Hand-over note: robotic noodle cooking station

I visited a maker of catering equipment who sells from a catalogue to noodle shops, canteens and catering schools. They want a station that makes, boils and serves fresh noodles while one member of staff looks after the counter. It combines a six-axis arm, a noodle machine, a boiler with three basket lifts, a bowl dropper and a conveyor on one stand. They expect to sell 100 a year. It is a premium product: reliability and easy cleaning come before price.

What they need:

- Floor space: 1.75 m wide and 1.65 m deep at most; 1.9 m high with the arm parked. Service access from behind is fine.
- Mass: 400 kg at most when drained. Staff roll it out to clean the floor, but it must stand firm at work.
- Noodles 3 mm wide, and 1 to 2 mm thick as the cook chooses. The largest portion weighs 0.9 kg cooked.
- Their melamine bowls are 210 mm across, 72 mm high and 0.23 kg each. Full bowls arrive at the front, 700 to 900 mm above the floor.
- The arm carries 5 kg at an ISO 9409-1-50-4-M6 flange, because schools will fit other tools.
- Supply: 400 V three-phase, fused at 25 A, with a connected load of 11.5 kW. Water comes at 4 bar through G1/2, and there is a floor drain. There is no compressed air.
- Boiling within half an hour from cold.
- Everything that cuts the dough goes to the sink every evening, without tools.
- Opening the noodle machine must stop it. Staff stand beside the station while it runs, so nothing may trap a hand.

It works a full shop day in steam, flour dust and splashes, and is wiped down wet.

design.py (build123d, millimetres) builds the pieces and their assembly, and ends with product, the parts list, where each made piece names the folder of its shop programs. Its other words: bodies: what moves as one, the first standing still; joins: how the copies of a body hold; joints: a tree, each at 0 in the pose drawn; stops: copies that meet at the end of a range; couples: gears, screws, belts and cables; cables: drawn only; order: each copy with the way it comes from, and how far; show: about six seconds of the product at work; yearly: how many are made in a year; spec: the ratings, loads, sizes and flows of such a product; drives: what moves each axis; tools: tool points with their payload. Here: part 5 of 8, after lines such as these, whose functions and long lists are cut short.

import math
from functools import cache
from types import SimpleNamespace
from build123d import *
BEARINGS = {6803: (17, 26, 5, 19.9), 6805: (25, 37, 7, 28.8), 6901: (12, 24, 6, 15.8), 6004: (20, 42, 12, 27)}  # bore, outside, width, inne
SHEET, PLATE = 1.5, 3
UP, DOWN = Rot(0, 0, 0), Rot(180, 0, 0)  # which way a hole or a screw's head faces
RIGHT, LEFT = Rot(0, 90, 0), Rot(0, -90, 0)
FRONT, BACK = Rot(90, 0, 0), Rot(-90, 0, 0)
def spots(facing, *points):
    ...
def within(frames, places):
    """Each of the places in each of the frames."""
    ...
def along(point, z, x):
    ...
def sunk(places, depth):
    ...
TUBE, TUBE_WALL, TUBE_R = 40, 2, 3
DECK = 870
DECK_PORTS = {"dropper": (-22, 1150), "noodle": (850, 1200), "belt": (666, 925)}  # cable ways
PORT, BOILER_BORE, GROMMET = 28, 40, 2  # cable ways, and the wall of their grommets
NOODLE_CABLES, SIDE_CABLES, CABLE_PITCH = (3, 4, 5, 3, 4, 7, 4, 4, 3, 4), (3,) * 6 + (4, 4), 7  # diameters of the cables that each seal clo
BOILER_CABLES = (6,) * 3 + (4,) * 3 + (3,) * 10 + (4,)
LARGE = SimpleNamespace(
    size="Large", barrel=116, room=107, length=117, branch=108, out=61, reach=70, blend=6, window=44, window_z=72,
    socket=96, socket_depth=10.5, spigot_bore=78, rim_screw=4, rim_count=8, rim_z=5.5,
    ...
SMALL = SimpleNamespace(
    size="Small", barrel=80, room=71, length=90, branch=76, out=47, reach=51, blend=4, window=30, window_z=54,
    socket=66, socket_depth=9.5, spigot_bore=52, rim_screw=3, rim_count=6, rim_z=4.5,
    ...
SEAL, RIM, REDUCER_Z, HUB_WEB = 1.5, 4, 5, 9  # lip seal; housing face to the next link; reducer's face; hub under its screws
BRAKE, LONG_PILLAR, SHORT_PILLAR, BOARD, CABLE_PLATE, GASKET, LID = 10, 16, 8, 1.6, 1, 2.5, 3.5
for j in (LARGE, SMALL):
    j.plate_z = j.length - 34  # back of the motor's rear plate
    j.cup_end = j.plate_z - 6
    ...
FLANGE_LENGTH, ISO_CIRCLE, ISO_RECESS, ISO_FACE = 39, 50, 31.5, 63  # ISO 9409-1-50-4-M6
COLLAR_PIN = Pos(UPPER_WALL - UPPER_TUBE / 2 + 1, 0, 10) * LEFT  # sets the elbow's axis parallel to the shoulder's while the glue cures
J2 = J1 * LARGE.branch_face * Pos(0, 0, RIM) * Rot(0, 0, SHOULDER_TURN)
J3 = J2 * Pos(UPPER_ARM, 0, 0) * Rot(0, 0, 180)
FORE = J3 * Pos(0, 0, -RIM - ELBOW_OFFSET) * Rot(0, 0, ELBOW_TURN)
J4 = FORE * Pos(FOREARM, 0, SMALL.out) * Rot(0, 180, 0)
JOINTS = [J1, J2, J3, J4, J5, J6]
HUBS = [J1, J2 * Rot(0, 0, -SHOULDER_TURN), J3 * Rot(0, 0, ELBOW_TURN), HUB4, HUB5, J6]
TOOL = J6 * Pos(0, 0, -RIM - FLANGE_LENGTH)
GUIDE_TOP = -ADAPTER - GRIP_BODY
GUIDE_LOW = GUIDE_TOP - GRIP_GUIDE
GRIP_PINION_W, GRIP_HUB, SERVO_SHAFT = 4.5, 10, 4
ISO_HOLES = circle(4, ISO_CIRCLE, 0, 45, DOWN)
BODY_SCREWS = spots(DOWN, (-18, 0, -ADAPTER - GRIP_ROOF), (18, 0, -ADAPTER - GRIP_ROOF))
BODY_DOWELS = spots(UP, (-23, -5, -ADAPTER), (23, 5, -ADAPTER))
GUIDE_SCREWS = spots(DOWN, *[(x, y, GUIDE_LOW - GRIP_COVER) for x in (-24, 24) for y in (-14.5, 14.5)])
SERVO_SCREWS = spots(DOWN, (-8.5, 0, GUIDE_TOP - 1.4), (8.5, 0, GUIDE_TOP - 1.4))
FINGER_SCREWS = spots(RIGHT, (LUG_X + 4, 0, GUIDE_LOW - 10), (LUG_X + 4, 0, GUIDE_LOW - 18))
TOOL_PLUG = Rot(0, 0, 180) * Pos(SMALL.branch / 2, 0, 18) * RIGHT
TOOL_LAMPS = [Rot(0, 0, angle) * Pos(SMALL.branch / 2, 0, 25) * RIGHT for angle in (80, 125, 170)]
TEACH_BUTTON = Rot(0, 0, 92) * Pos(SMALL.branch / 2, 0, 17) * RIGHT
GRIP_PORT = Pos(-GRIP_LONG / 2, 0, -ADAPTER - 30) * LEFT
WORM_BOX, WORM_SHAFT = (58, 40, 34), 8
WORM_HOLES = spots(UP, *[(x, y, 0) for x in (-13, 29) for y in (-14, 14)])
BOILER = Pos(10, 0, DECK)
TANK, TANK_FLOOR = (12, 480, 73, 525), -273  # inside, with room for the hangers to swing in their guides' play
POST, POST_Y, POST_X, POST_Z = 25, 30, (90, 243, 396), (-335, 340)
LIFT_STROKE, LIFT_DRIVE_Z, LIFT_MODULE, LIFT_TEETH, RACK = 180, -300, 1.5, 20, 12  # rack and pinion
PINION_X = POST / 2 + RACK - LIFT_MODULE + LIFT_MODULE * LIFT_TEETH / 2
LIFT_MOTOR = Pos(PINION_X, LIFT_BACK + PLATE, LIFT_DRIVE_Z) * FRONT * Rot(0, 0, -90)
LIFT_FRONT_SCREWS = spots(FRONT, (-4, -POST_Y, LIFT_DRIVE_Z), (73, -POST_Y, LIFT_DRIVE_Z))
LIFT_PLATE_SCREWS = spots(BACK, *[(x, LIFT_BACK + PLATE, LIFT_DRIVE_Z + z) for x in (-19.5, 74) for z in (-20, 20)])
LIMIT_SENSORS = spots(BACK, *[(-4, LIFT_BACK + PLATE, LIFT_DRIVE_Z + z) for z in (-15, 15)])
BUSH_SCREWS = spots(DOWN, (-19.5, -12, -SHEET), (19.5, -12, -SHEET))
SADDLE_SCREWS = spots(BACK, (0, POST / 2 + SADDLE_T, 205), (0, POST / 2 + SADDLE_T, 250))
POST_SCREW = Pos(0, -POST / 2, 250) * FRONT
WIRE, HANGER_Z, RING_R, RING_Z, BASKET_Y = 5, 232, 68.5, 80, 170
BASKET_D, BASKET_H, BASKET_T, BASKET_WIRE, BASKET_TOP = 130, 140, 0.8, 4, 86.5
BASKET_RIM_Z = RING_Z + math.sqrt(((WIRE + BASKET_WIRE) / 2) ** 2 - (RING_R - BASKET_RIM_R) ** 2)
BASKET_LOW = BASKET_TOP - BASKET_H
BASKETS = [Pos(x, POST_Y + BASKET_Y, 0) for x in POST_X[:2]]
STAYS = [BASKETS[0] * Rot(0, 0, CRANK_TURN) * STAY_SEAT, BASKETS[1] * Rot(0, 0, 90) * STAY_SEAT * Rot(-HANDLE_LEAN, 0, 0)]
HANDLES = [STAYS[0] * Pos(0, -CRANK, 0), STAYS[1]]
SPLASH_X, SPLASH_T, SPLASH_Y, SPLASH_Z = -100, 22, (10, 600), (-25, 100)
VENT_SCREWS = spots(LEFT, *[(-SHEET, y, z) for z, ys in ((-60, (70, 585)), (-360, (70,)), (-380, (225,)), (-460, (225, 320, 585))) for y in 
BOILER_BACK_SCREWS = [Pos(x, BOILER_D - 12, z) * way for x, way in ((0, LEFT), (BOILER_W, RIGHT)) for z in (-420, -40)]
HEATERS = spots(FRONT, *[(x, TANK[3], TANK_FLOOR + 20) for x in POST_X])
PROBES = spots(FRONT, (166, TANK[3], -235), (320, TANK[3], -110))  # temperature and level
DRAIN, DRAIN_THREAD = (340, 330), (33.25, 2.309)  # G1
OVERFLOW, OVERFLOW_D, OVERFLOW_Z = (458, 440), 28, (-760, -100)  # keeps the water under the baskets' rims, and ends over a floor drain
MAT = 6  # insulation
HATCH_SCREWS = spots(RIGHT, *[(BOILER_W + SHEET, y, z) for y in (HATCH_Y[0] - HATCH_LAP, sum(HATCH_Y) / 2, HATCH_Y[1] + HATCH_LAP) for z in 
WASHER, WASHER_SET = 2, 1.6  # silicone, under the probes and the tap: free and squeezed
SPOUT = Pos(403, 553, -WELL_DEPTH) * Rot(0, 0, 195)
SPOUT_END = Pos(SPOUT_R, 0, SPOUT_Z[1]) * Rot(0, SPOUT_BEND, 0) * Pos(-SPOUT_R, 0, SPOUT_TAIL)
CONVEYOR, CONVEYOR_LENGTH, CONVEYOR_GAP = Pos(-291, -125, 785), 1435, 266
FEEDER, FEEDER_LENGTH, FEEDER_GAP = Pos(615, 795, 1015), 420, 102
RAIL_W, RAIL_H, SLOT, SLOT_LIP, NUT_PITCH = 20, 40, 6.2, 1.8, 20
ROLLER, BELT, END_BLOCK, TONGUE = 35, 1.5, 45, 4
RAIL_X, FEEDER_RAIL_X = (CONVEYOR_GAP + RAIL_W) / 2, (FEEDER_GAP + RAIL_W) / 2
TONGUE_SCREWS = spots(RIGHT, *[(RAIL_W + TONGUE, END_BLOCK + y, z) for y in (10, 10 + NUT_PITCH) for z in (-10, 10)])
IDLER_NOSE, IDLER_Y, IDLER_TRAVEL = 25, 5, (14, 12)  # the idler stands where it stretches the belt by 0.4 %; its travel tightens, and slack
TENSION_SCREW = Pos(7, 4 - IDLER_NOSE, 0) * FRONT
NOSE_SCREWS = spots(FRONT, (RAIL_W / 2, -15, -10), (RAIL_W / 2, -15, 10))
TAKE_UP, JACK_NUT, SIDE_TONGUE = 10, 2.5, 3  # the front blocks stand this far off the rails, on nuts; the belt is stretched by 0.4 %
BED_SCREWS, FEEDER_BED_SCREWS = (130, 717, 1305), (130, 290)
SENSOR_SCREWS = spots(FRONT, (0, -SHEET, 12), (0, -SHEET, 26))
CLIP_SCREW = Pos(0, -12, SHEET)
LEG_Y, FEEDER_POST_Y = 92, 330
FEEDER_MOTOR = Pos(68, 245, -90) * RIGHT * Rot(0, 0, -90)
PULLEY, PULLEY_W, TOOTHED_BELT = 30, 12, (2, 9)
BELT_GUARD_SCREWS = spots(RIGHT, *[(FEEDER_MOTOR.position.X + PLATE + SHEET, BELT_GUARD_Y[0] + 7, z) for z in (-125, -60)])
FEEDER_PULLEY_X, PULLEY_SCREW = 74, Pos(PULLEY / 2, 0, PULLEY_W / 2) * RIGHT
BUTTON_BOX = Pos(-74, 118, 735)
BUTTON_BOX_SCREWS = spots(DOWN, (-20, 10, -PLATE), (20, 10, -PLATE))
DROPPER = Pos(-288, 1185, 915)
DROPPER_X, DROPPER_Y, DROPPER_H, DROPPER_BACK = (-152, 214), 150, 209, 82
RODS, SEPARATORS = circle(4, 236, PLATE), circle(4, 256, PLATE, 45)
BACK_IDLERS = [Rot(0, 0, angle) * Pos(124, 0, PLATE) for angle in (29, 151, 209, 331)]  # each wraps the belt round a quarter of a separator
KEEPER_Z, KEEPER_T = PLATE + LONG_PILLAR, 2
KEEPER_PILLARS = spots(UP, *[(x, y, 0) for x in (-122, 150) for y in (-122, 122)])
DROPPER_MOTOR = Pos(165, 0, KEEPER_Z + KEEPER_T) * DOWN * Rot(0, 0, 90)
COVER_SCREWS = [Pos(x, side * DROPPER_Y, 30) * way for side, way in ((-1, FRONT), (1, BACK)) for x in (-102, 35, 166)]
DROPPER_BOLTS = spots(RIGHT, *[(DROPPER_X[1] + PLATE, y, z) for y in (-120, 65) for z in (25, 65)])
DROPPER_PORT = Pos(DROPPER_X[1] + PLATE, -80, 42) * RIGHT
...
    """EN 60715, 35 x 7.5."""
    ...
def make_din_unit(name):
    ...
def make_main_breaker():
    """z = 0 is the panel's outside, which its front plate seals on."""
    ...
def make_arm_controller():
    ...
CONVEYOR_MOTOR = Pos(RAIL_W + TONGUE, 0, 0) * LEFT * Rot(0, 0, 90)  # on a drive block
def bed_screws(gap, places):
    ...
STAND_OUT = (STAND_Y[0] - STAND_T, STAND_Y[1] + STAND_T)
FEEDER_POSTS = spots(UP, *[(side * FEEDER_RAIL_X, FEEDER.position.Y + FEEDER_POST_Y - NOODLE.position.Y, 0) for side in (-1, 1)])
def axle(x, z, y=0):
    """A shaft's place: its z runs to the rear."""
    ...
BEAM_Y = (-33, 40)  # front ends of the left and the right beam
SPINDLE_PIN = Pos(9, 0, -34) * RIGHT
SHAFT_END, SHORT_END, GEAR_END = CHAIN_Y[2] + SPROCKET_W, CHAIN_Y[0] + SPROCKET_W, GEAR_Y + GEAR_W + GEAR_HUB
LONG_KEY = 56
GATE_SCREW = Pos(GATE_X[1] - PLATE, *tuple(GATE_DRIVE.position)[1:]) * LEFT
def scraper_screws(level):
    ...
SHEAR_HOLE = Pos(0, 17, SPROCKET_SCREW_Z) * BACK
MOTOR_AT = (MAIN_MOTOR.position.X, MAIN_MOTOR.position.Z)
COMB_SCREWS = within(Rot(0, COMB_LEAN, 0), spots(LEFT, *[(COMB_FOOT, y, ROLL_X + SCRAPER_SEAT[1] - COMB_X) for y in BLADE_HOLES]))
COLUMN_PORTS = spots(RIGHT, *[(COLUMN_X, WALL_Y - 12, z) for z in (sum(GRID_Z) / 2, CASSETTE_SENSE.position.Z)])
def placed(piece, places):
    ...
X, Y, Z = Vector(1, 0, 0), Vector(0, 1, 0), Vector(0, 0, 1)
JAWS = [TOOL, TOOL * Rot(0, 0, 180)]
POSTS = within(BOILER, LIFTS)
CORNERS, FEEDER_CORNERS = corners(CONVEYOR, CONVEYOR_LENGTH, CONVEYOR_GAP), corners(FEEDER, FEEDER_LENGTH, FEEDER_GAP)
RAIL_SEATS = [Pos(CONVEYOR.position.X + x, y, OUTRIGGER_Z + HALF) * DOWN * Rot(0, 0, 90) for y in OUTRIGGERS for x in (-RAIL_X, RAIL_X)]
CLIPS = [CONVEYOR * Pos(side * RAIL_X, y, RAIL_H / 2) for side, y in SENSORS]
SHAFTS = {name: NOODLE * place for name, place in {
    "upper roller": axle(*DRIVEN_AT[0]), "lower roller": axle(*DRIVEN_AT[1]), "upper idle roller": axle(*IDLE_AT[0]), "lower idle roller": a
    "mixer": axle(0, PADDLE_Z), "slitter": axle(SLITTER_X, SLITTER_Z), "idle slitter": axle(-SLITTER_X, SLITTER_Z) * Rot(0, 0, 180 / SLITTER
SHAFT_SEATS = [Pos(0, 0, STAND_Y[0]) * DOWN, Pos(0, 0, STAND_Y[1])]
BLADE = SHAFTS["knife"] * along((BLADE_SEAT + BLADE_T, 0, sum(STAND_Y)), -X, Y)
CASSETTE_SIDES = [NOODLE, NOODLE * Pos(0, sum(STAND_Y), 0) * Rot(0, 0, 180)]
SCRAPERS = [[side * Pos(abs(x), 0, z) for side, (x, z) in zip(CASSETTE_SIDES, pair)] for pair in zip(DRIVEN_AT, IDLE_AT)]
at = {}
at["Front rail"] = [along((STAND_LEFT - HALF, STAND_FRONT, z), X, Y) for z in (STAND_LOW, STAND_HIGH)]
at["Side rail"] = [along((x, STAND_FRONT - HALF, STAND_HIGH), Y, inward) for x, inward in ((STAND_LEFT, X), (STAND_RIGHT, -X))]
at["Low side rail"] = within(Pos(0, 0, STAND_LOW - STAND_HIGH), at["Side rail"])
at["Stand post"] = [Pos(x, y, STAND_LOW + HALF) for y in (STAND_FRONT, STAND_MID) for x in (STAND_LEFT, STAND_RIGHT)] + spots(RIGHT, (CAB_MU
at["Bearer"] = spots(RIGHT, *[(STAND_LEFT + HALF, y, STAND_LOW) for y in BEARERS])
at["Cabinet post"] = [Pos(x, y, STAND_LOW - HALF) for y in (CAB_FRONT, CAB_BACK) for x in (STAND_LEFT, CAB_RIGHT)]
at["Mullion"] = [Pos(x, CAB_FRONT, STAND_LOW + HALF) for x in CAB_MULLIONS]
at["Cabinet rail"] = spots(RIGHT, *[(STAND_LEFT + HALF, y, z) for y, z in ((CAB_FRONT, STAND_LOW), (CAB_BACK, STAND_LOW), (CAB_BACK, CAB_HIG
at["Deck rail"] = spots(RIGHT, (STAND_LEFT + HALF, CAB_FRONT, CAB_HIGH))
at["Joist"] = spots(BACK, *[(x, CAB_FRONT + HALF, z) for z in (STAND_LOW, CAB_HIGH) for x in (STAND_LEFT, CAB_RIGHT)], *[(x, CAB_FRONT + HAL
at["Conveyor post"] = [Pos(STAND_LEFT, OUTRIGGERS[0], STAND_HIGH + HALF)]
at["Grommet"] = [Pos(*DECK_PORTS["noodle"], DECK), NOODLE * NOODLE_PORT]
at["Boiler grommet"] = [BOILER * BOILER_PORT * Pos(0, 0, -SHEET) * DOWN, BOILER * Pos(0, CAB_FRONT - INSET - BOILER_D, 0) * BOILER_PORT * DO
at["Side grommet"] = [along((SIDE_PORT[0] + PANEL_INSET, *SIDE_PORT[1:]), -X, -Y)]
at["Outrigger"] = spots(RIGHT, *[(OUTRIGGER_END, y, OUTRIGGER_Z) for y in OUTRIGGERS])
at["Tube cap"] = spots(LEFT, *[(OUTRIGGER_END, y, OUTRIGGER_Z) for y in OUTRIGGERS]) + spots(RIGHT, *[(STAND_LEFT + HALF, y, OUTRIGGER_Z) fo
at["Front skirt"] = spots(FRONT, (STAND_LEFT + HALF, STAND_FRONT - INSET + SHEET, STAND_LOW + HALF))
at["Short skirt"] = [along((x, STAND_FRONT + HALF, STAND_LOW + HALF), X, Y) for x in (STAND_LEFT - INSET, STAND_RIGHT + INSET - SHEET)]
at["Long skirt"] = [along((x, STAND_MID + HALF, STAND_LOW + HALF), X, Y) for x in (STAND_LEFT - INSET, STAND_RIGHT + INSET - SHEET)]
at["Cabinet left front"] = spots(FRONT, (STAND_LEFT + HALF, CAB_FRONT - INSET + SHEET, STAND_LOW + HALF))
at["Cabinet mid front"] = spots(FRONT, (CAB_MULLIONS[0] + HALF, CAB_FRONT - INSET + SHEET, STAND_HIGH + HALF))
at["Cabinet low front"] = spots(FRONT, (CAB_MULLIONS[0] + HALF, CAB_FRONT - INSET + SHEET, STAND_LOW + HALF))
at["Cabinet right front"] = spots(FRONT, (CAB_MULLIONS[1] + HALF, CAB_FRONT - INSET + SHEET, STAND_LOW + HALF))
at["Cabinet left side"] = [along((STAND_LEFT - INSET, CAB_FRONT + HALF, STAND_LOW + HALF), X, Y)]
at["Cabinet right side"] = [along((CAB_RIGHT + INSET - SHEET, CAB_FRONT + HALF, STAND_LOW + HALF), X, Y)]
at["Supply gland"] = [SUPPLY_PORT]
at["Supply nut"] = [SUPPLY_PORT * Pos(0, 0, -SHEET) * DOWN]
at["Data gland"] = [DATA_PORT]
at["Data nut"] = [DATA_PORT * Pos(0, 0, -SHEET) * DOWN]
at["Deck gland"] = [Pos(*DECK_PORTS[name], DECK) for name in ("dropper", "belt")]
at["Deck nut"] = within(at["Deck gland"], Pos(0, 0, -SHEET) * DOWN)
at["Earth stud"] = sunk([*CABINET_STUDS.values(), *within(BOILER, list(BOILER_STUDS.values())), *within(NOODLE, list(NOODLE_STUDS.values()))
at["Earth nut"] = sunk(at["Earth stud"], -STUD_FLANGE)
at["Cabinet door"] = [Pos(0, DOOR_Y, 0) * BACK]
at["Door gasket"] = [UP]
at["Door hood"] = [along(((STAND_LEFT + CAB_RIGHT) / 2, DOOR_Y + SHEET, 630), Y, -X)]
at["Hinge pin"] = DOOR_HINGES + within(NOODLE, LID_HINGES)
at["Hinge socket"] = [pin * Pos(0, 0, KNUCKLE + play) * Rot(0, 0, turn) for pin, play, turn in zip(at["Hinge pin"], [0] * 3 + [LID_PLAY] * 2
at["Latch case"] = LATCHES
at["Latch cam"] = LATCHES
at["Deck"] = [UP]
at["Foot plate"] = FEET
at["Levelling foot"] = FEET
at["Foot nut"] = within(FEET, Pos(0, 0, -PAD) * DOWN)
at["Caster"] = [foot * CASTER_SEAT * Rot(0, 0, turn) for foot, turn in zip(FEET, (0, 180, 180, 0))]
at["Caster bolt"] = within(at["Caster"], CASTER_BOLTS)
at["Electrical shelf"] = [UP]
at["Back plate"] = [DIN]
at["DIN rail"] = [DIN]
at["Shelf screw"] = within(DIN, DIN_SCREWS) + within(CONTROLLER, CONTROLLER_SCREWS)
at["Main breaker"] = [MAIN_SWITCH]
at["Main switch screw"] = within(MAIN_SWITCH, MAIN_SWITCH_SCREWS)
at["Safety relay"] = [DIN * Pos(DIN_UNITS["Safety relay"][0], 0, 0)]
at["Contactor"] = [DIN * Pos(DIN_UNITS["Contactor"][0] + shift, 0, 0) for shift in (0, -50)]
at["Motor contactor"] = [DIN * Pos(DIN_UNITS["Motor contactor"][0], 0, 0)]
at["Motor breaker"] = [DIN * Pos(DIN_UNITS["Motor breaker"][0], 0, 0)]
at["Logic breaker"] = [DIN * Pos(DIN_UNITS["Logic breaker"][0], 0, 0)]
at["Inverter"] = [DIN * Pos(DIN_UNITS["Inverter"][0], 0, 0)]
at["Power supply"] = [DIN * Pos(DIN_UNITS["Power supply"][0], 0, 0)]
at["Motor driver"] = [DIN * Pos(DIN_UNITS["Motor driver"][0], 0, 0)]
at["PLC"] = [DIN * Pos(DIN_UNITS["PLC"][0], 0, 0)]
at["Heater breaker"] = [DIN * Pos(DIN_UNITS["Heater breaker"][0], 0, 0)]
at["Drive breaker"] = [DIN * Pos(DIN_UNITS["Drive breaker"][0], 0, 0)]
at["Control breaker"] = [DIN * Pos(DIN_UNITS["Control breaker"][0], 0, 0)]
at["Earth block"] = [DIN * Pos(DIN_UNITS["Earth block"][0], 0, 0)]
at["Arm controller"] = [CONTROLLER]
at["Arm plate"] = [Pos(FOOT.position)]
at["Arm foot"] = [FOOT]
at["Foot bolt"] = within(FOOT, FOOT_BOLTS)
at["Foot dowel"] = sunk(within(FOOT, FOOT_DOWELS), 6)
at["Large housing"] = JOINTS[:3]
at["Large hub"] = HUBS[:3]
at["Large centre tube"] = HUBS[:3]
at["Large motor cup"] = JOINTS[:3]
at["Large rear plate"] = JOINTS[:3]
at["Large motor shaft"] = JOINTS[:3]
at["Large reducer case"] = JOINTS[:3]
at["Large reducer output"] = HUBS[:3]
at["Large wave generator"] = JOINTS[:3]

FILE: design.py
at["Large stator"] = JOINTS[:3]
at["Large rotor"] = JOINTS[:3]
at["Large bearing outer ring"] = within(JOINTS[:3], [Pos(0, 0, LARGE.bearing_z), Pos(0, 0, LARGE.rear_bearing_z)])
at["Large bearing inner ring"] = at["Large bearing outer ring"]
at["Large wave washer"] = within(JOINTS[:3], Pos(0, 0, LARGE.rear_bearing_z + BEARINGS[LARGE.bearing][2]))
at["Large brake body"] = JOINTS[:3]
at["Large brake disc"] = JOINTS[:3]
at["Large motor encoder"] = JOINTS[:3]
at["Large output encoder"] = HUBS[:3]
at["Large drive board"] = within(JOINTS[:3], Pos(0, 0, LARGE.board_z))
at["Large cable plate"] = within(JOINTS[:3], Pos(0, 0, LARGE.cable_plate_z))
at["Large lid"] = within(JOINTS[:3], Pos(0, 0, LARGE.lid_z))
at["Large lid gasket"] = within(JOINTS[:3], Pos(0, 0, LARGE.length))
at["Large lip seal"] = JOINTS[:3]
at["Large shaft seal"] = within(HUBS[:3], Pos(0, 0, LARGE.web - LARGE.shaft_seal))
at["Large long pillar"] = within(within(JOINTS[:3], Pos(0, 0, LARGE.plate_z)), LARGE.pillars)
at["Large short pillar"] = within(within(JOINTS[:3], [Pos(0, 0, LARGE.board_z + BOARD), Pos(0, 0, LARGE.cable_plate_z + CABLE_PLATE)]), LARGE.pillars)
at["Large reducer screw"] = within(JOINTS[:3], LARGE.ring_holes)
at["Large hub screw"] = within(HUBS[:3], LARGE.hub_holes)
at["Large brake screw"] = within(JOINTS[:3], LARGE.brake_holes)
at["Large lid screw"] = within(within(JOINTS[:3], Pos(0, 0, LARGE.lid_z + LID)), LARGE.pillars)
at["Large rim screw"] = within(sunk(HUBS[:3], RIM) + within([J2, J3], LARGE.branch_face), LARGE.rim_holes)
at["Small housing"] = JOINTS[3:]
at["Small hub"] = HUBS[3:]
at["Small centre tube"] = HUBS[3:]
at["Small motor cup"] = JOINTS[3:]
at["Small rear plate"] = JOINTS[3:]
at["Small motor shaft"] = JOINTS[3:]
at["Small reducer case"] = JOINTS[3:]
at["Small reducer output"] = HUBS[3:]
at["Small wave generator"] = JOINTS[3:]
at["Small stator"] = JOINTS[3:]
at["Small rotor"] = JOINTS[3:]
at["Small bearing outer ring"] = within(JOINTS[3:], [Pos(0, 0, SMALL.bearing_z), Pos(0, 0, SMALL.rear_bearing_z)])
at["Small bearing inner ring"] = at["Small bearing outer ring"]
at["Small wave washer"] = within(JOINTS[3:], Pos(0, 0, SMALL.rear_bearing_z + BEARINGS[SMALL.bearing][2]))
at["Small brake body"] = JOINTS[3:]
at["Small brake disc"] = JOINTS[3:]
at["Small motor encoder"] = JOINTS[3:]
at["Small output encoder"] = HUBS[3:]
at["Small drive board"] = within(JOINTS[3:], Pos(0, 0, SMALL.board_z))
at["Small cable plate"] = within(JOINTS[3:], Pos(0, 0, SMALL.cable_plate_z))
at["Small lid"] = within(JOINTS[3:], Pos(0, 0, SMALL.lid_z))
at["Small lid gasket"] = within(JOINTS[3:], Pos(0, 0, SMALL.length))
at["Small lip seal"] = JOINTS[3:]
at["Small shaft seal"] = within(HUBS[3:], Pos(0, 0, SMALL.web - SMALL.shaft_seal))
at["Small long pillar"] = within(within(JOINTS[3:], Pos(0, 0, SMALL.plate_z)), SMALL.pillars)
at["Small short pillar"] = within(within(JOINTS[3:], [Pos(0, 0, SMALL.board_z + BOARD), Pos(0, 0, SMALL.cable_plate_z + CABLE_PLATE)]), SMALL.pillars)
at["Small reducer screw"] = within(JOINTS[3:], SMALL.ring_holes)
at["Small hub screw"] = within(HUBS[3:], SMALL.hub_holes)
at["Small brake screw"] = within(JOINTS[3:], SMALL.brake_holes)
at["Small lid screw"] = within(within(JOINTS[3:], Pos(0, 0, SMALL.lid_z + LID)), SMALL.pillars)
at["Small rim screw"] = within(sunk(HUBS[3:], RIM) + [J4 * SMALL.branch_face], SMALL.rim_holes)
at["Lead sleeve"] = within(JOINTS[:3], LARGE.lead_hole) + within(JOINTS[3:], SMALL.lead_hole)
at["Arm collar"] = within([J2, J3], LARGE.branch_face)
at["Upper arm tube"] = [J2 * LARGE.branch_face * Pos(0, 0, 2)]
at["Collar pin"] = within(at["Arm collar"], COLLAR_PIN)
at["Forearm"] = [FORE]
at["Tool flange"] = [TOOL]
at["Tool plug"] = [TOOL * TOOL_PLUG]
at["Tool lamp"] = within(TOOL, TOOL_LAMPS)
at["Teach button"] = [TOOL * TEACH_BUTTON]
at["Tool converter"] = [TOOL]
at["Flange dowel"] = [TOOL * Pos(ISO_CIRCLE / 2, 0, -6)]

# gripper
at["Gripper adapter"] = [TOOL]
at["Adapter screw"] = within(TOOL * Pos(0, 0, -10), ISO_HOLES)
at["Gripper body"] = [TOOL]
at["Gripper screw"] = within(TOOL, BODY_SCREWS)
at["Body dowel"] = sunk(within(TOOL, BODY_DOWELS), 6)
at["Gripper sleeve"] = [TOOL * GRIP_PORT]
at["Gripper guide"] = [TOOL]
at["Gripper cover"] = [TOOL]
at["Guide screw"] = within(TOOL, GUIDE_SCREWS)
at["Gripper servo"] = [TOOL * Pos(0, 0, GUIDE_TOP)]
at["Gripper servo shaft"] = [TOOL * Pos(0, 0, GUIDE_TOP)]
at["Servo screw"] = within(TOOL, SERVO_SCREWS)
at["Gripper pinion"] = [TOOL * Pos(0, 0, GUIDE_LOW + 0.5)]
at["Gripper set screw"] = within(at["Gripper pinion"], Pos(SERVO_SHAFT / 2 - 0.5 + 3, 0, 1.5 * GRIP_PINION_W) * RIGHT)
at["Gripper jaw"] = JAWS
at["Gripper finger"] = JAWS
at["Finger screw"] = within(JAWS, FINGER_SCREWS)

# boiler
at["Boiler shell"] = [BOILER]
at["Boiler side"] = [BOILER]
at["Boiler hatch"] = [BOILER]
at["Boiler back"] = [BOILER]
at["Boiler rim"] = [BOILER]
at["Boiler well"] = [BOILER]
at["Tank"] = [BOILER]
at["Splash back"] = [BOILER]
at["Splash ledge"] = [BOILER]
at["Tank end"] = within(BOILER, [Pos(TANK[0] - SHEET, 0, 0), Pos(TANK[1], 0, 0)])
at["Splash end"] = within(BOILER, [Pos(0, SPLASH_Y[0] - SHEET, 0), Pos(0, SPLASH_Y[1], 0)])
at["Vent panel"] = [BOILER]
at["Boiler screw"] = within(BOILER, VENT_SCREWS + BOILER_BACK_SCREWS + HATCH_SCREWS)
at["Drain socket"] = [BOILER * Pos(*DRAIN, TANK_FLOOR - SHEET)]
at["Drain valve"] = at["Drain socket"]
at["Drain pipe"] = sunk(at["Drain socket"], 76)
at["Overflow pipe"] = [BOILER * Pos(*OVERFLOW, OVERFLOW_Z[0])]
at["End mat"] = within(BOILER, [Pos(TANK[0] - SHEET - MAT, 0, 0), Pos(TANK[1] + SHEET, 0, 0)])
at["Front mat"] = [BOILER]
at["Floor mat"] = [BOILER]
at["Heater"] = within(BOILER, HEATERS)
at["Heater nut"] = within(at["Heater"], Pos(0, 0, -SHEET) * DOWN)
at["Probe"] = sunk(within(BOILER, PROBES), -WASHER_SET)
at["Probe washer"] = within(BOILER, PROBES)
at["Probe nut"] = within(at["Probe washer"], Pos(0, 0, -SHEET) * DOWN)
at["Tap"] = sunk([BOILER * SPOUT], -WASHER_SET)
at["Tap washer"] = [BOILER * SPOUT]

at["Tap nut"] = within(at["Tap washer"], Pos(0, 0, -SHEET) * DOWN)
at["Spout"] = at["Tap"]
at["Aerator"] = within(at["Spout"], SPOUT_END)

# basket lifts
at["Lift post"] = POSTS
at["Lift rack"] = within(POSTS, Pos(POST / 2, 0, 0))
at["Lift guide"] = POSTS
at["Post bush"] = POSTS
at["Lift motor plate"] = POSTS
at["Lift motor case"] = within(POSTS, LIFT_MOTOR)
at["Lift motor output"] = within(POSTS, Pos(LIFT_MOTOR.position) * FRONT)
at["Lift pinion"] = within(POSTS, Pos(PINION_X, -5, LIFT_DRIVE_Z) * BACK)
at["Pinion set screw"] = within(at["Lift pinion"], Pos(WORM_SHAFT / 2 - 1 + 6, 0, 13.5) * RIGHT)
at["Lift motor screw"] = within(within(at["Lift motor case"], Pos(0, 0, PLATE)), WORM_HOLES)
at["Lift plate screw"] = within(POSTS, LIFT_PLATE_SCREWS)
at["Lift front screw"] = within(POSTS, LIFT_FRONT_SCREWS)
at["Bush screw"] = within(POSTS, BUSH_SCREWS)
at["Limit sensor"] = within(POSTS, LIMIT_SENSORS)
at["Sensor nut"] = at["Limit sensor"]
at["Hanger saddle"] = POSTS
at["Nut bar"] = POSTS
at["Saddle screw"] = within(POSTS, SADDLE_SCREWS)
at["Post screw"] = within(POSTS, POST_SCREW)
at["Hanger arm"] = POSTS
at["Hanger ring"] = within(POSTS, Pos(0, BASKET_Y, RING_Z))
at["Post cap"] = POSTS
at["Basket wall"] = within(BOILER, BASKETS)
at["Basket foot"] = within(at["Basket wall"], Pos(0, 0, BASKET_LOW))
at["Basket floor"] = within(at["Basket foot"], Pos(0, 0, BASKET_T))
at["Basket rim"] = within(at["Basket wall"], Pos(0, 0, BASKET_RIM_Z))
at["Basket key"] = at["Basket wall"]
at["Cranked stay"] = [BOILER * STAYS[0]]
at["Handle stay"] = [BOILER * STAYS[1]]
at["Basket handle"] = within(BOILER, HANDLES)

# bowl conveyor
at["Conveyor rail"] = within(CONVEYOR, spots(BACK, (-RAIL_X, END_BLOCK, 0), (RAIL_X, END_BLOCK, 0)))
at["Idler block"] = CORNERS[:2]
at["Drive block"] = CORNERS[2:]
at["Slot nut"] = (within(CORNERS, [Pos(RAIL_W, END_BLOCK + 20, z) * RIGHT * Rot(0, 0, 90) for z in (-10, 10)]) + RAIL_SEATS
                  + within(CLIPS, Pos(0, CLIP_SCREW.position.Y + NUT_PITCH / 2, 0) * Rot(0, 0, 90)))
at["Tongue screw"] = within(CORNERS, TONGUE_SCREWS)
at["Rail screw"] = within(RAIL_SEATS, [Pos(x, 0, TUBE_WALL) for x in (-NUT_PITCH / 2, NUT_PITCH / 2)])
at["Conveyor bed"] = [CONVEYOR]
at["Bed screw"] = within(CONVEYOR, bed_screws(CONVEYOR_GAP, BED_SCREWS)) + within(FEEDER, bed_screws(FEEDER_GAP, FEEDER_BED_SCREWS))
at["Idler roller"] = [CONVEYOR * Pos(0, IDLER_Y, 0) * RIGHT]
at["Idler axle"] = at["Idler roller"]
at["Tension screw"] = within(CORNERS[:2], TENSION_SCREW)
at["Drive roller"] = [CONVEYOR * Pos(0, CONVEYOR_LENGTH, 0) * RIGHT]
at["Belt bearing outer ring"] = within(CORNERS[:2], Pos(-1.5, IDLER_Y, 0) * LEFT) + within(CORNERS[2:] + FEEDER_CORNERS, RIGHT)
at["Belt bearing inner ring"] = at["Belt bearing outer ring"]
at["Conveyor motor case"] = [CORNERS[3] * CONVEYOR_MOTOR]
at["Conveyor motor output"] = [along(at["Conveyor motor case"][0].position, -X, -Z)]
at["Conveyor motor screw"] = within(at["Conveyor motor case"][0] * Pos(0, 0, 18), WORM_HOLES[2:])
at["Conveyor belt"] = [CONVEYOR * Pos(0, IDLER_Y, 0)]
at["Sensor clip"] = CLIPS[:4]
at["Sensor hood"] = CLIPS[4:]
at["Clip screw"] = within(CLIPS, CLIP_SCREW)
at["Bowl sensor"] = CLIPS
at["Sensor screw"] = within(CLIPS, SENSOR_SCREWS)
at["Button shelf"] = [BUTTON_BOX]
at["Button box"] = [BUTTON_BOX]
at["Order button"] = [BUTTON_BOX * Pos(0, 0, 52)]
at["Box screw"] = within(BUTTON_BOX, BUTTON_BOX_SCREWS)
at["Bowl"] = [CONVEYOR * Pos(0, CONVEYOR_LENGTH - 95, ROLLER / 2 + BELT)]
at["Scrap bowl"] = [Pos(935, 990, DECK)]

# noodle belt
at["Feeder rail"] = within(FEEDER, spots(BACK, (-FEEDER_RAIL_X, END_BLOCK, 0), (FEEDER_RAIL_X, END_BLOCK, 0)))
at["Feeder leg"] = LEGS
at["Feeder spacer"] = within(NOODLE, FEEDER_POSTS)
at["Feeder block"] = FEEDER_CORNERS[2:]
at["Take-up block"] = FEEDER_CORNERS[:2]
at["Feeder bed"] = [FEEDER]
at["Feeder roller"] = within(FEEDER, spots(RIGHT, (0, 0, 0), (0, FEEDER_LENGTH, 0)))
at["Nose screw"] = within(FEEDER_CORNERS, NOSE_SCREWS)
at["Jack nut"] = within(at["Take-up block"], [Pos(s.position.X, y, s.position.Z) * way for s in NOSE_SCREWS for y, way in ((END_BLOCK - TAKE_UP, BACK), (END_BLOCK, FRONT))])
at["Leg screw"] = LEG_SCREWS
at["Feeder front screw"] = within(FEEDER, [Pos(x, LEG_Y + 10, RAIL_H / 2) for x in (-FEEDER_RAIL_X, FEEDER_RAIL_X)])
at["Feeder rear screw"] = within(FEEDER, [Pos(x, FEEDER_POST_Y, RAIL_H / 2) for x in (-FEEDER_RAIL_X, FEEDER_RAIL_X)])
at["Feeder belt"] = [FEEDER]
at["Feeder motor bracket"] = [FEEDER]
at["Belt motor case"] = [FEEDER * FEEDER_MOTOR, DROPPER * DROPPER_MOTOR]
at["Belt motor output"] = at["Belt motor case"]
at["Belt motor screw"] = within([at["Belt motor case"][0] * Pos(0, 0, PLATE), at["Belt motor case"][1] * Pos(0, 0, KEEPER_T)], WORM_HOLES)
at["Motor pulley"] = [at["Belt motor case"][0] * Pos(0, 0, 6), at["Belt motor case"][1] * Pos(0, 0, 5.5), at["Feeder roller"][1] * Pos(0, 0, FEEDER_PULLEY_X)]
at["Pulley set screw"] = within(at["Motor pulley"], sunk([PULLEY_SCREW], 2))
at["Feeder drive belt"] = [FEEDER * Pos(FEEDER_PULLEY_X + PULLEY_W / 2, 0, 0)]
at["Belt guard"] = [FEEDER]
at["Belt guard screw"] = within(FEEDER, BELT_GUARD_SCREWS)
at["Jog knob"] = [at["Feeder roller"][0] * Pos(0, 0, FEEDER_GAP / 2 + RAIL_W + SIDE_TONGUE + 1)]

# bowl dropper
at["Dropper pan"] = [DROPPER]
at["Dropper cover"] = [DROPPER]
at["Dropper bracket"] = [DROPPER]
at["Keeper plate"] = [DROPPER]
at["Guide rod"] = within(DROPPER, RODS)
at["Separator axle"] = within(DROPPER, SEPARATORS)
at["Separator"] = within(DROPPER, SEPARATORS)
at["Belt idler"] = within(DROPPER * Pos(0, 0, 0.2), BACK_IDLERS)
at["Idler pin"] = within(DROPPER, BACK_IDLERS)
at["Toothed idler"] = within(DROPPER * Pos(0, 0, 0.2), RODS[1:])
at["Separator pulley"] = within(at["Separator"], Pos(0, 0, 0.5) * Rot(0, 0, 180))
at["Separator screw"] = within(at["Separator pulley"], sunk([PULLEY_SCREW], 1))
at["Dropper belt"] = [DROPPER * Pos(0, 0, PLATE + 0.5 + PULLEY_W / 2)]
at["Keeper pillar"] = within(DROPPER * Pos(0, 0, PLATE), KEEPER_PILLARS)
at["Keeper screw"] = within(DROPPER * Pos(0, 0, KEEPER_Z + KEEPER_T), KEEPER_PILLARS)
at["Rod screw"] = within(within(DROPPER, RODS + SEPARATORS + BACK_IDLERS), Pos(0, 0, -PLATE) * DOWN)
at["Cover screw"] = within(DROPPER, COVER_SCREWS)
at["Dropper bolt"] = within(DROPPER, DROPPER_BOLTS)
at["Cover nut"] = within(at["Cover screw"], Pos(0, 0, -SHEET - 0.2 - PLATE) * DOWN)
at["Dropper nut"] = within(at["Dropper bolt"], Pos(0, 0, -2 * PLATE) * DOWN)
at["Corner bar"] = within(DROPPER, [Pos(DROPPER_X[1] - PLATE - 5, side * (DROPPER_Y - SHEET - 0.2 - PLATE - 5), 0) for side in (-1, 1)])
at["Cable sleeve"] = [DROPPER * DROPPER_PORT, *within(NOODLE, [*COLUMN_PORTS, WALL_PORT])]

# noodle machine
at["Left beam"] = [NOODLE * Pos(BEAM_X[0], BEAM_Y[0], -BASE_T - BEAM[0])]
at["Backing beam"] = [at["Left beam"][0] * Pos(0, BEAM_LENGTH, 0) * Rot(0, 0, 180)]
at["Right beam"] = [NOODLE * Pos(BEAM_X[1], BEAM_Y[1], -BASE_T - BEAM[0])]
at["Noodle base"] = [NOODLE]
at["Gear guard"] = [NOODLE]
at["Pulley guard"] = [NOODLE]
at["Pulley guard screw"] = within(NOODLE, PULLEY_GUARD_SCREWS)
at["Chassis wall"] = [NOODLE]
at["Base rail"] = [NOODLE * Pos(215, 27.5, -12.5) * RIGHT]
at["Base screw"] = within(NOODLE, BASE_SCREWS)
at["Base nut"] = within(at["Base screw"], Pos(0, 0, -BASE_T - BEAM[2]) * DOWN)
at["Cable duct"] = [Pos(*DECK_PORTS["noodle"], DECK)]
at["Earth screw"] = [NOODLE * CHASSIS_EARTH]
at["Front side plate"] = [NOODLE]
at["Rear side plate"] = [NOODLE]
at["Front cassette plate"] = [NOODLE]
at["Rear cassette plate"] = [NOODLE]
at["Cassette rod"] = within(NOODLE, [axle(x, z, STAND_Y[0] - ROD_POCKET) for x, z in CASSETTE_RODS])
at["Tie tube"] = within(NOODLE, [axle(x, z, STAND_Y[0] - TIE_SOCKET) for x, z in TIES])
at["Wall spacer"] = within(NOODLE, [axle(x, z, STAND_OUT[1]) for x, z in TIES])
at["Tie bolt"] = within(NOODLE, spots(FRONT, *[(x, STAND_OUT[0], z) for x, z in TIES]))
at["Driven roller"] = [SHAFTS[name] for name in ("upper roller", "lower roller")]
at["Idle roller"] = [SHAFTS[name] for name in ("upper idle roller", "lower idle roller")]
at["Mixer shaft"] = [SHAFTS["mixer"]]
at["Mixer beater"] = at["Mixer shaft"]
at["Beater screw"] = within(at["Mixer shaft"], BEATER_SCREWS)
at["Trough"] = CASSETTE_SIDES
at["Trough wall"] = within(CASSETTE_SIDES, Pos(0, TROUGH_Y[0] + TROUGH_WALL, PADDLE_Z) * FRONT)
at["Mixer seal"] = within(at["Trough wall"], Pos(0, 0, TROUGH_WALL - MIXER_SEAL[2]))
at["Driven slitter"] = [SHAFTS["slitter"]]
at["Slitter socket"] = [SHAFTS["slitter"]]
at["Idle slitter"] = [SHAFTS["idle slitter"]]
at["Knife shaft"] = [SHAFTS["knife"]]
at["Knife blade"] = [BLADE]
at["Blade screw"] = within(BLADE, spots(DOWN, *[(0, y, 0) for y in BLADE_HOLES]))
at["Dough gate"] = [NOODLE]
at["Gate seat"] = [NOODLE]
at["Gate seal"] = [NOODLE]
at["Gate guide"] = within(NOODLE, GIBS)
at["Gate guide screw"] = within(at["Gate guide"], GIB_SCREWS)
at["Gate actuator"] = [NOODLE * GATE_DRIVE]
at["Gate rod"] = at["Gate actuator"]
at["Gate screw"] = [NOODLE * GATE_SCREW]
at["Gate bracket"] = [NOODLE]
at["Actuator screw"] = sunk(within(at["Gate actuator"], ACTUATOR_HOLES), -PLATE)
at["Bracket screw"] = within(NOODLE, BRACKET_SCREWS)
at["Cheek"] = [CASSETTE_SIDES[1] * Pos(0, STAND_Y[0], 0)]
at["Front cheek"] = [NOODLE * Pos(0, STAND_Y[0], 0)]
at["Port bung"] = [NOODLE * Pos(0, STAND_OUT[0], PORT_Z) * FRONT]
at["Throat bar"] = [NOODLE * Pos(s.position.X, 0, THROAT_Z) for s in THROAT_SCREWS[::2]]
at["Throat screw"] = within(NOODLE, THROAT_SCREWS)
at["Upper scraper"] = SCRAPERS[0]
at["Lower scraper"] = SCRAPERS[1]
at["Scraper screw"] = within(SCRAPERS[0], scraper_screws(0)) + within(SCRAPERS[1], scraper_screws(1))
at["Scraper bar"] = SCRAPERS[0]
at["Scraper bar screw"] = within(NOODLE, SCRAPER_BAR_SCREWS)
at["Comb bar"] = SCRAPERS[1]
at["Comb bar screw"] = within(NOODLE, COMB_BAR_SCREWS)
at["Roller bearing outer ring"] = within(list(SHAFTS.values())[:5], SHAFT_SEATS)
at["Roller bearing inner ring"] = at["Roller bearing outer ring"]
at["Slitter bearing outer ring"] = within(list(SHAFTS.values())[5:], SHAFT_SEATS)
at["Slitter bearing inner ring"] = at["Slitter bearing outer ring"]
at["Roller wave washer"] = within([SHAFTS[name] for name in ("upper roller", "lower roller", "mixer")], SHAFT_SEATS[0] * Pos(0, 0, BEARINGS[6004][2]))
at["Slitter wave washer"] = within(list(SHAFTS.values())[5:], SHAFT_SEATS[0] * Pos(0, 0, BEARINGS[6901][2]))
at["Roller gear"] = within(at["Driven roller"] + at["Idle roller"], Pos(0, 0, GEAR_Y))
at["Slitter gear"] = within(at["Driven slitter"] + at["Idle slitter"], Pos(0, 0, SLITTER_GEAR_Y))
at["Gear key"] = at["Roller gear"]
at["Long key"] = within(at["Driven roller"], Pos(0, 0, SHAFT_END - LONG_KEY))
at["Slitter key"] = within(at["Slitter gear"], Pos(0, 0, 10)) + within(at["Slitter socket"], Pos(0, 0, CHAIN_Y[0] + SPROCKET_W / 2))
at["Wall bush"] = within(at["Driven roller"] + at["Mixer shaft"], Pos(0, 0, WALL_Y))
at["Slitter bush"] = within(at["Slitter socket"], Pos(0, 0, WALL_Y - 0.2))
at["Gear set screw"] = within(at["Roller gear"], Pos(JOURNAL / 2 + 2.5 + 6, 0, GEAR_W + GEAR_HUB / 2) * RIGHT)
at["Slitter set screw"] = within(at["Slitter gear"], Pos(7.5 + 4, 0, 16) * RIGHT)
at["Large sprocket"] = [SHAFTS[name] * Pos(0, 0, CHAIN_Y[k]) for name, k in (("upper roller", 1), ("lower roller", 2), ("lower roller", 0))]
at["Roller sprocket"] = [SHAFTS["lower roller"] * Pos(0, 0, CHAIN_Y[1])]

at["Drive sprocket"] = [NOODLE * axle(*MOTOR_AT, CHAIN_Y[2]), NOODLE * axle(*MOTOR_AT, CHAIN_Y[0]), SHAFTS["mixer"] * Pos(0, 0, CHAIN_Y[0])]
at["Shear pin"] = sunk(within(at["Drive sprocket"], SHEAR_HOLE), 34)
at["Slitter sprocket"] = [SHAFTS["slitter"] * Pos(0, 0, CHAIN_Y[0])]
at["Sprocket set screw"] = within(at["Large sprocket"] + at["Roller sprocket"], Pos(JOURNAL / 2 + 2.5 + 4, 0, SPROCKET_SCREW_Z) * RIGHT)
at["Socket set screw"] = within(at["Slitter sprocket"], Pos(7.5 + 4, 0, SPROCKET_SCREW_Z) * RIGHT)
at["Main chain"] = [NOODLE]
at["Roller chain"] = [NOODLE]
at["Slitter chain"] = [NOODLE]
at["Mixer chain"] = [NOODLE]
at["Long chain rider"] = [NOODLE * axle(*RIDERS["main"][:2], WALL_Y + WALL_T)]
at["Chain rider"] = [NOODLE * axle(x, z, WALL_Y + WALL_T) for x, z, *_ in list(RIDERS.values())[1:]]
at["Rider nut"] = [NOODLE * Pos(x, WALL_Y, z) * FRONT * Rot(0, 0, angle) for x, z, angle, *_ in RIDERS.values()]
at["Main gearbox"] = [NOODLE * MAIN_MOTOR]
at["Main gearbox shaft"] = at["Main gearbox"]
at["Gearbox screw"] = within(NOODLE * MAIN_MOTOR * Pos(0, 0, WALL_T), MAIN_MOTOR_HOLES)
at["Knife motor case"] = [NOODLE * KNIFE_MOTOR]
at["Knife motor output"] = [SHAFTS["knife"] * Pos(0, 0, WALL_Y + WALL_T) * DOWN]
at["Knife motor screw"] = within(NOODLE * KNIFE_MOTOR * Pos(0, 0, WALL_T), WORM_HOLES)
at["Coupling hub"] = within(SHAFTS["knife"] * Pos(0, 0, COUPLING_Y), [UP, DOWN])
at["Coupling disc"] = at["Coupling hub"][:1]
at["Light grid"] = [NOODLE]
at["Grid screw"] = within(NOODLE, GRID_SCREWS)
at["Coupling screw"] = within(at["Coupling hub"], sunk([COUPLING_SCREW], 1.5))
at["Anvil"] = [NOODLE * Pos(ANVIL[0], 0, ANVIL[1])]
at["Anvil screw"] = within(NOODLE, ANVIL_SCREWS)
at["Cassette guard"] = CASSETTE_SIDES
at["Comb"] = within(CASSETTE_SIDES, along((COMB_X, sum(STAND_Y), COMB_TIP), X, Z) * Rot(0, -COMB_LEAN, 0))
at["Comb screw"] = within(at["Comb"], COMB_SCREWS)
at["Guard screw"] = within(CASSETTE_SIDES, GUARD_SCREWS)
at["Cassette front"] = [NOODLE]
at["Thumb screw"] = within(NOODLE, THUMB_SCREWS)
at["Sliding block"] = [NOODLE * Pos(x, y, z) * way for x, z in IDLE_AT for y, way in zip(STAND_Y, (BACK, FRONT))]
at["Gap yoke"] = within(NOODLE, LEVELS)
at["Gap bridge"] = at["Gap yoke"]
at["Yoke screw"] = within(at["Gap yoke"], YOKE_SCREWS)
at["Bridge screw"] = within(at["Gap bridge"], BRIDGE_SCREWS)
at["Gap spindle"] = [NOODLE * Pos(-STAND_X, SPINDLE_Y, ROLL_Z[0]) * RIGHT]
at["Finishing spindle"] = [NOODLE * Pos(-STAND_X, SPINDLE_Y, ROLL_Z[1]) * RIGHT]
at["Knob pulley"] = sunk(at["Gap spindle"], 12.1 + PULLEY_W)
at["Finishing pulley"] = sunk(at["Finishing spindle"], 12.1 + PULLEY_W)
at["Gap set screw"] = within(at["Knob pulley"] + at["Finishing pulley"], Pos(7 - 0.03 + 6, 0, PULLEY_W / 2) * RIGHT)
at["Gap belt"] = [NOODLE * Pos(-STAND_X - 12.1 - PULLEY_W / 2, 0, 0)]
at["Gap knob"] = [NOODLE * Pos(SHELL_X[0], SPINDLE_Y, ROLL_Z[0]) * LEFT]
at["Knob pin"] = within(at["Gap spindle"], sunk([SPINDLE_PIN], 18))
at["Knob screw"] = within(at["Gap knob"], Pos(0, 0, KNOB_SEAT))
at["Knob bezel"] = at["Gap knob"]
at["Hood"] = [NOODLE]
at["Noodle front"] = [NOODLE]
at["Column front"] = [NOODLE]
at["Column side"] = [NOODLE]
at["Head floor"] = [NOODLE]
at["Right head floor"] = [NOODLE]
at["Corner pillar"] = [NOODLE]
at["Vent box"] = [NOODLE]
at["Noodle back"] = [NOODLE]
at["Drawer tunnel"] = [NOODLE]
at["Drawer pan"] = [NOODLE]
at["Drawer front"] = [NOODLE]
at["Hopper wall"] = [NOODLE]
at["Hopper end"] = [NOODLE]
at["Hood screw"] = within(NOODLE, HOOD_SCREWS)
at["Hood plug"] = [NOODLE * HOOD_PLUG]
at["Column screw"] = within(NOODLE, COLUMN_SCREWS)
at["Back screw"] = within(NOODLE, NOODLE_BACK_SCREWS)
at["Hopper lid"] = [NOODLE]
at["Lid magnet"] = [NOODLE * LID_MAGNET]
at["Lid switch"] = [NOODLE * LID_SWITCH]
at["Drawer switch"] = [NOODLE * DRAWER_SWITCH]
at["Drawer magnet"] = sunk([NOODLE * DRAWER_SENSE], 3.5)
at["Cassette switch"] = [NOODLE * CASSETTE_SWITCH]
at["Cassette magnet"] = sunk([NOODLE * CASSETTE_SENSE], 4)
at["Window switch"] = [NOODLE]
at["Window magnet"] = [NOODLE * WINDOW_MAGNET]
at["Switch stud"] = within(within(NOODLE, [UP, LID_SWITCH, DRAWER_SWITCH, CASSETTE_SWITCH]), SWITCH_STUDS)
at["Switch nut"] = within(at["Switch stud"], Pos(0, 0, SHEET + 7))
at["Window"] = [NOODLE]
at["Fascia"] = [NOODLE]
at["Hinge strip"] = [NOODLE]
at["Hinge leaf"] = [NOODLE]
at["Hinge screw"] = within(NOODLE, HINGE_SCREWS)
at["Pull"] = within(NOODLE, PULLS)
at["Pull screw"] = sunk(within(at["Pull"][0], PULL_SCREWS), -PLATE) + sunk(within(at["Pull"][1], PULL_SCREWS), -SHEET)
at["Touch screen"] = [NOODLE]
at["Start button"] = [NOODLE * BUTTONS[0]]
at["Stop button"] = [NOODLE * BUTTONS[1]]
at["Button nut"] = within(within(NOODLE, BUTTONS), Pos(0, 0, -2 - SHEET) * DOWN)
at["Water pipe"] = [NOODLE * WATER_PIPE]
at["Water doser"] = at["Water pipe"]
at["Water nozzle"] = [NOODLE * WATER_PIPE * Pos(-10, 0, NOZZLE_Z) * LEFT]

# One standard part in several uses: the copies of each further use are numbered on from those of the first
SHARED = {
    "Data gland": ["Deck gland"],
    "Data nut": ["Deck nut", "Probe nut"],
    "Foot bolt": ["Caster bolt"],
    "Boiler screw": ["Back screw", "Column screw"],
    "Shelf screw": ["Box screw", "Saddle screw", "Bed screw", "Belt motor screw", "Actuator screw", "Pull screw", "Bush screw"],
    "Contactor": ["Motor contactor"],
    "Control breaker": ["Logic breaker"],
    "Flange dowel": ["Foot dowel", "Collar pin", "Body dowel"],
    "Large long pillar": ["Small long pillar"],
    "Large short pillar": ["Small short pillar"],
    "Large lid screw": ["Small lid screw"],
    "Small rim screw": ["Gate guide screw"],
    "Clip screw": ["Post screw", "Belt guard screw", "Rail screw"],
    "Lift front screw": ["Rod screw", "Gate screw", "Earth screw", "Dropper bolt", "Bracket screw"],
    "Sensor screw": ["Keeper screw"],
    "Cover screw": ["Guard screw", "Pulley guard screw", "Hood screw", "Hinge screw", "Main switch screw"],
    "Blade screw": ["Scraper screw", "Comb screw"],
    "Pinion set screw": ["Gap set screw"],
    "Sprocket set screw": ["Slitter set screw", "Socket set screw"],
    "Separator screw": ["Coupling screw"],
    "Anvil screw": ["Scraper bar screw", "Comb bar screw"],
    "Yoke screw": ["Bridge screw"],
    "Leg screw": ["Beater screw"],
    "Conveyor motor screw": ["Grid screw"],
    "Belt bearing outer ring": ["Slitter bearing outer ring"],
    "Belt bearing inner ring": ["Slitter bearing inner ring"],
    "Belt motor case": ["Knife motor case"],
    "Belt motor output": ["Knife motor output"],
    "Window switch": ["Lid switch", "Drawer switch", "Cassette switch"],
    "Window magnet": ["Lid magnet", "Drawer magnet", "Cassette magnet"],
    "Gripper screw": ["Lift plate screw"],
}


def stands(piece):
    return [place for use in [piece, *SHARED.get(piece, ())] for place in at[use]]


if __name__ == "__main__":
    assembly = Compound(children=[
        *placed(make_front_rail(), at["Front rail"]),  # Front rail
        *placed(make_side_rail(), at["Side rail"]),  # Side rail
        *placed(make_low_side_rail(), at["Low side rail"]),  # Low side rail
        *placed(make_stand_post(), at["Stand post"]),  # Stand post
        *placed(make_bearer(), at["Bearer"]),  # Bearer
        *placed(make_cabinet_post(), at["Cabinet post"]),  # Cabinet post
        *placed(make_mullion(), at["Mullion"]),  # Mullion
        *placed(make_cabinet_rail(), at["Cabinet rail"]),  # Cabinet rail
        *placed(make_deck_rail(), at["Deck rail"]),  # Deck rail
        *placed(make_joist(), at["Joist"]),  # Joist
        *placed(make_conveyor_post(), at["Conveyor post"]),  # Conveyor post
        *placed(make_grommet(PORT, NOODLE_CABLES), at["Grommet"]),  # Grommet
        *placed(make_grommet(BOILER_BORE, BOILER_CABLES), at["Boiler grommet"]),  # Boiler grommet
        *placed(make_grommet(PORT, SIDE_CABLES), at["Side grommet"]),  # Side grommet
        *placed(make_outrigger(), at["Outrigger"]),  # Outrigger
        *placed(make_tube_cap(), at["Tube cap"]),  # Tube cap
        *placed(make_front_skirt(), at["Front skirt"]),  # Front skirt
        *placed(make_short_skirt(), at["Short skirt"]),  # Short skirt
        *placed(make_long_skirt(), at["Long skirt"]),  # Long skirt
        *placed(make_cabinet_left_front(), at["Cabinet left front"]),  # Cabinet left front
        *placed(make_cabinet_mid_front(), at["Cabinet mid front"]),  # Cabinet mid front
        *placed(make_cabinet_low_front(), at["Cabinet low front"]),  # Cabinet low front
        *placed(make_cabinet_right_front(), at["Cabinet right front"]),  # Cabinet right front
        *placed(make_cabinet_left_side(), at["Cabinet left side"]),  # Cabinet left side
        *placed(make_cabinet_right_side(), at["Cabinet right side"]),  # Cabinet right side
        *placed(make_gland(20, 12), at["Supply gland"]),  # Supply gland
        *placed(make_nut(20, 26, 6), at["Supply nut"]),  # Supply nut
        *placed(make_gland(12, 5), stands("Data gland")),  # Data gland
        *placed(make_nut(12, 18, 6), stands("Data nut")),  # Data nut
        *placed(make_weld_stud(), at["Earth stud"]),  # Earth stud
        *placed(make_lock_nut(), at["Earth nut"]),  # Earth nut
        *placed(make_cabinet_door(), at["Cabinet door"]),  # Cabinet door
        *placed(make_door_gasket(), at["Door gasket"]),  # Door gasket
        *placed(make_door_hood(), at["Door hood"]),  # Door hood
        *placed(make_weld_hinge(True), at["Hinge pin"]),  # Hinge pin
        *placed(make_weld_hinge(False), at["Hinge socket"]),  # Hinge socket
        *placed(make_latch_case(), at["Latch case"]),  # Latch case
        *placed(make_latch_cam(), at["Latch cam"]),  # Latch cam
        *placed(make_deck(), at["Deck"]),  # Deck
        *placed(make_foot_plate(), at["Foot plate"]),  # Foot plate
        *placed(make_levelling_foot(), at["Levelling foot"]),  # Levelling foot
        *placed(make_nut(16, 24, 8), at["Foot nut"]),  # Foot nut
        *placed(make_caster(), at["Caster"]),  # Caster
        *placed(make_electrical_shelf(), at["Electrical shelf"]),  # Electrical shelf
        *placed(make_back_plate(), at["Back plate"]),  # Back plate
        *placed(make_din_rail(), at["DIN rail"]),  # DIN rail
        *placed(make_screw("ISO7380 M4x10"), stands("Shelf screw")),  # Shelf screw
        *placed(make_nut(4, 7, 3.2), at["Cover nut"]),  # Cover nut
        *placed(make_main_breaker(), at["Main breaker"]),  # Main breaker
        *placed(make_din_unit("Safety relay"), at["Safety relay"]),  # Safety relay
        *placed(make_din_unit("Contactor"), stands("Contactor")),  # Contactor
        *placed(make_din_unit("Motor breaker"), at["Motor breaker"]),  # Motor breaker
        *placed(make_din_unit("Inverter"), at["Inverter"]),  # Inverter
        *placed(make_din_unit("Power supply"), at["Power supply"]),  # Power supply
        *placed(make_din_unit("Motor driver"), at["Motor driver"]),  # Motor driver
        *placed(make_din_unit("PLC"), at["PLC"]),  # PLC
        *placed(make_din_unit("Heater breaker"), at["Heater breaker"]),  # Heater breaker
        *placed(make_din_unit("Drive breaker"), at["Drive breaker"]),  # Drive breaker
        *placed(make_din_unit("Control breaker"), stands("Control breaker")),  # Control breaker
        *placed(make_din_unit("Earth block"), at["Earth block"]),  # Earth block
        *placed(make_arm_controller(), at["Arm controller"]),  # Arm controller
        *placed(make_arm_plate(), at["Arm plate"]),  # Arm plate
        *placed(make_arm_foot(), at["Arm foot"]),  # Arm foot
        *placed(make_screw("ISO4762 M8x20"), stands("Foot bolt")),  # Foot bolt
        *placed(make_large_housing(), at["Large housing"]),  # Large housing
        *placed(make_large_hub(), at["Large hub"]),  # Large hub
        *placed(make_large_centre_tube(), at["Large centre tube"]),  # Large centre tube
        *placed(make_large_motor_cup(), at["Large motor cup"]),  # Large motor cup
        *placed(make_large_rear_plate(), at["Large rear plate"]),  # Large rear plate
        *placed(make_large_motor_shaft(), at["Large motor shaft"]),  # Large motor shaft
        *placed(reducer_case(LARGE), at["Large reducer case"]),  # Large reducer case
        *placed(reducer_output(LARGE), at["Large reducer output"]),  # Large reducer output
        *placed(wave_generator(LARGE), at["Large wave generator"]),  # Large wave generator
        *placed(stator(LARGE), at["Large stator"]),  # Large stator
        *placed(rotor(LARGE), at["Large rotor"]),  # Large rotor
        *placed(make_outer_ring(6805), at["Large bearing outer ring"]),  # Large bearing outer ring
        *placed(make_inner_ring(6805), at["Large bearing inner ring"]),  # Large bearing inner ring
        *placed(make_wave_washer(LARGE.bearing), at["Large wave washer"]),  # Large wave washer
        *placed(brake_body(LARGE), at["Large brake body"]),  # Large brake body
        *placed(brake_disc(LARGE), at["Large brake disc"]),  # Large brake disc
        *placed(motor_encoder(LARGE), at["Large motor encoder"]),  # Large motor encoder
        *placed(output_encoder(LARGE), at["Large output encoder"]),  # Large output encoder
        *placed(make_large_drive_board(), at["Large drive board"]),  # Large drive board
        *placed(make_large_cable_plate(), at["Large cable plate"]),  # Large cable plate
        *placed(make_large_lid(), at["Large lid"]),  # Large lid
        *placed(make_large_lid_gasket(), at["Large lid gasket"]),  # Large lid gasket
        *placed(lip_seal(LARGE), at["Large lip seal"]),  # Large lip seal
        *placed(joint_shaft_seal(LARGE), at["Large shaft seal"]),  # Large shaft seal
        *placed(make_pillar(LONG_PILLAR, 12, 5), stands("Large long pillar")),  # Large long pillar
        *placed(make_pillar(SHORT_PILLAR), stands("Large short pillar")),  # Large short pillar
        *placed(make_screw("ISO4762 M4x40"), at["Large reducer screw"]),  # Large reducer screw
        *placed(make_screw("ISO4762 M5x16"), at["Large hub screw"]),  # Large hub screw
        *placed(make_screw("ISO4762 M3x16"), at["Large brake screw"]),  # Large brake screw
        *placed(make_screw("ISO10642 M3x8"), stands("Large lid screw")),  # Large lid screw
        *placed(make_screw("ISO10642 M4x12"), at["Large rim screw"]),  # Large rim screw
        *placed(make_small_housing(), at["Small housing"]),  # Small housing
        *placed(make_small_hub(), at["Small hub"]),  # Small hub
        *placed(make_small_centre_tube(), at["Small centre tube"]),  # Small centre tube
        *placed(make_small_motor_cup(), at["Small motor cup"]),  # Small motor cup
        *placed(make_small_rear_plate(), at["Small rear plate"]),  # Small rear plate
        *placed(make_small_motor_shaft(), at["Small motor shaft"]),  # Small motor shaft
        *placed(reducer_case(SMALL), at["Small reducer case"]),  # Small reducer case
        *placed(reducer_output(SMALL), at["Small reducer output"]),  # Small reducer output
        *placed(wave_generator(SMALL), at["Small wave generator"]),  # Small wave generator
        *placed(stator(SMALL), at["Small stator"]),  # Small stator
        *placed(rotor(SMALL), at["Small rotor"]),  # Small rotor
        *placed(make_outer_ring(6803), at["Small bearing outer ring"]),  # Small bearing outer ring
        *placed(make_inner_ring(6803), at["Small bearing inner ring"]),  # Small bearing inner ring
        *placed(make_wave_washer(SMALL.bearing), at["Small wave washer"]),  # Small wave washer
        *placed(brake_body(SMALL), at["Small brake body"]),  # Small brake body
        *placed(brake_disc(SMALL), at["Small brake disc"]),  # Small brake disc
        *placed(motor_encoder(SMALL), at["Small motor encoder"]),  # Small motor encoder
        *placed(output_encoder(SMALL), at["Small output encoder"]),  # Small output encoder
        *placed(make_small_drive_board(), at["Small drive board"]),  # Small drive board
        *placed(make_small_cable_plate(), at["Small cable plate"]),  # Small cable plate
        *placed(make_small_lid(), at["Small lid"]),  # Small lid
        *placed(make_small_lid_gasket(), at["Small lid gasket"]),  # Small lid gasket
        *placed(lip_seal(SMALL), at["Small lip seal"]),  # Small lip seal
        *placed(joint_shaft_seal(SMALL), at["Small shaft seal"]),  # Small shaft seal
        *placed(make_screw("ISO4762 M3x30"), at["Small reducer screw"]),  # Small reducer screw
        *placed(make_screw("ISO4762 M4x14"), at["Small hub screw"]),  # Small hub screw
        *placed(make_screw("ISO4762 M2.5x16"), at["Small brake screw"]),  # Small brake screw
        *placed(make_screw("ISO10642 M3x10"), stands("Small rim screw")),  # Small rim screw
        *placed(make_sleeve(4.5, 3.3, 8), at["Lead sleeve"]),  # Lead sleeve
        *placed(make_arm_collar(), at["Arm collar"]),  # Arm collar
        *placed(make_upper_arm_tube(), at["Upper arm tube"]),  # Upper arm tube
        *placed(make_forearm(), at["Forearm"]),  # Forearm
        *placed(make_tool_flange(), at["Tool flange"]),  # Tool flange
        *placed(make_tool_plug(), at["Tool plug"]),  # Tool plug
        *placed(make_insert(4), at["Tool lamp"]),  # Tool lamp
        *placed(make_insert(6), at["Teach button"]),  # Teach button
        *placed(make_tool_converter(), at["Tool converter"]),  # Tool converter
        *placed(make_dowel(6, 12), stands("Flange dowel")),  # Flange dowel
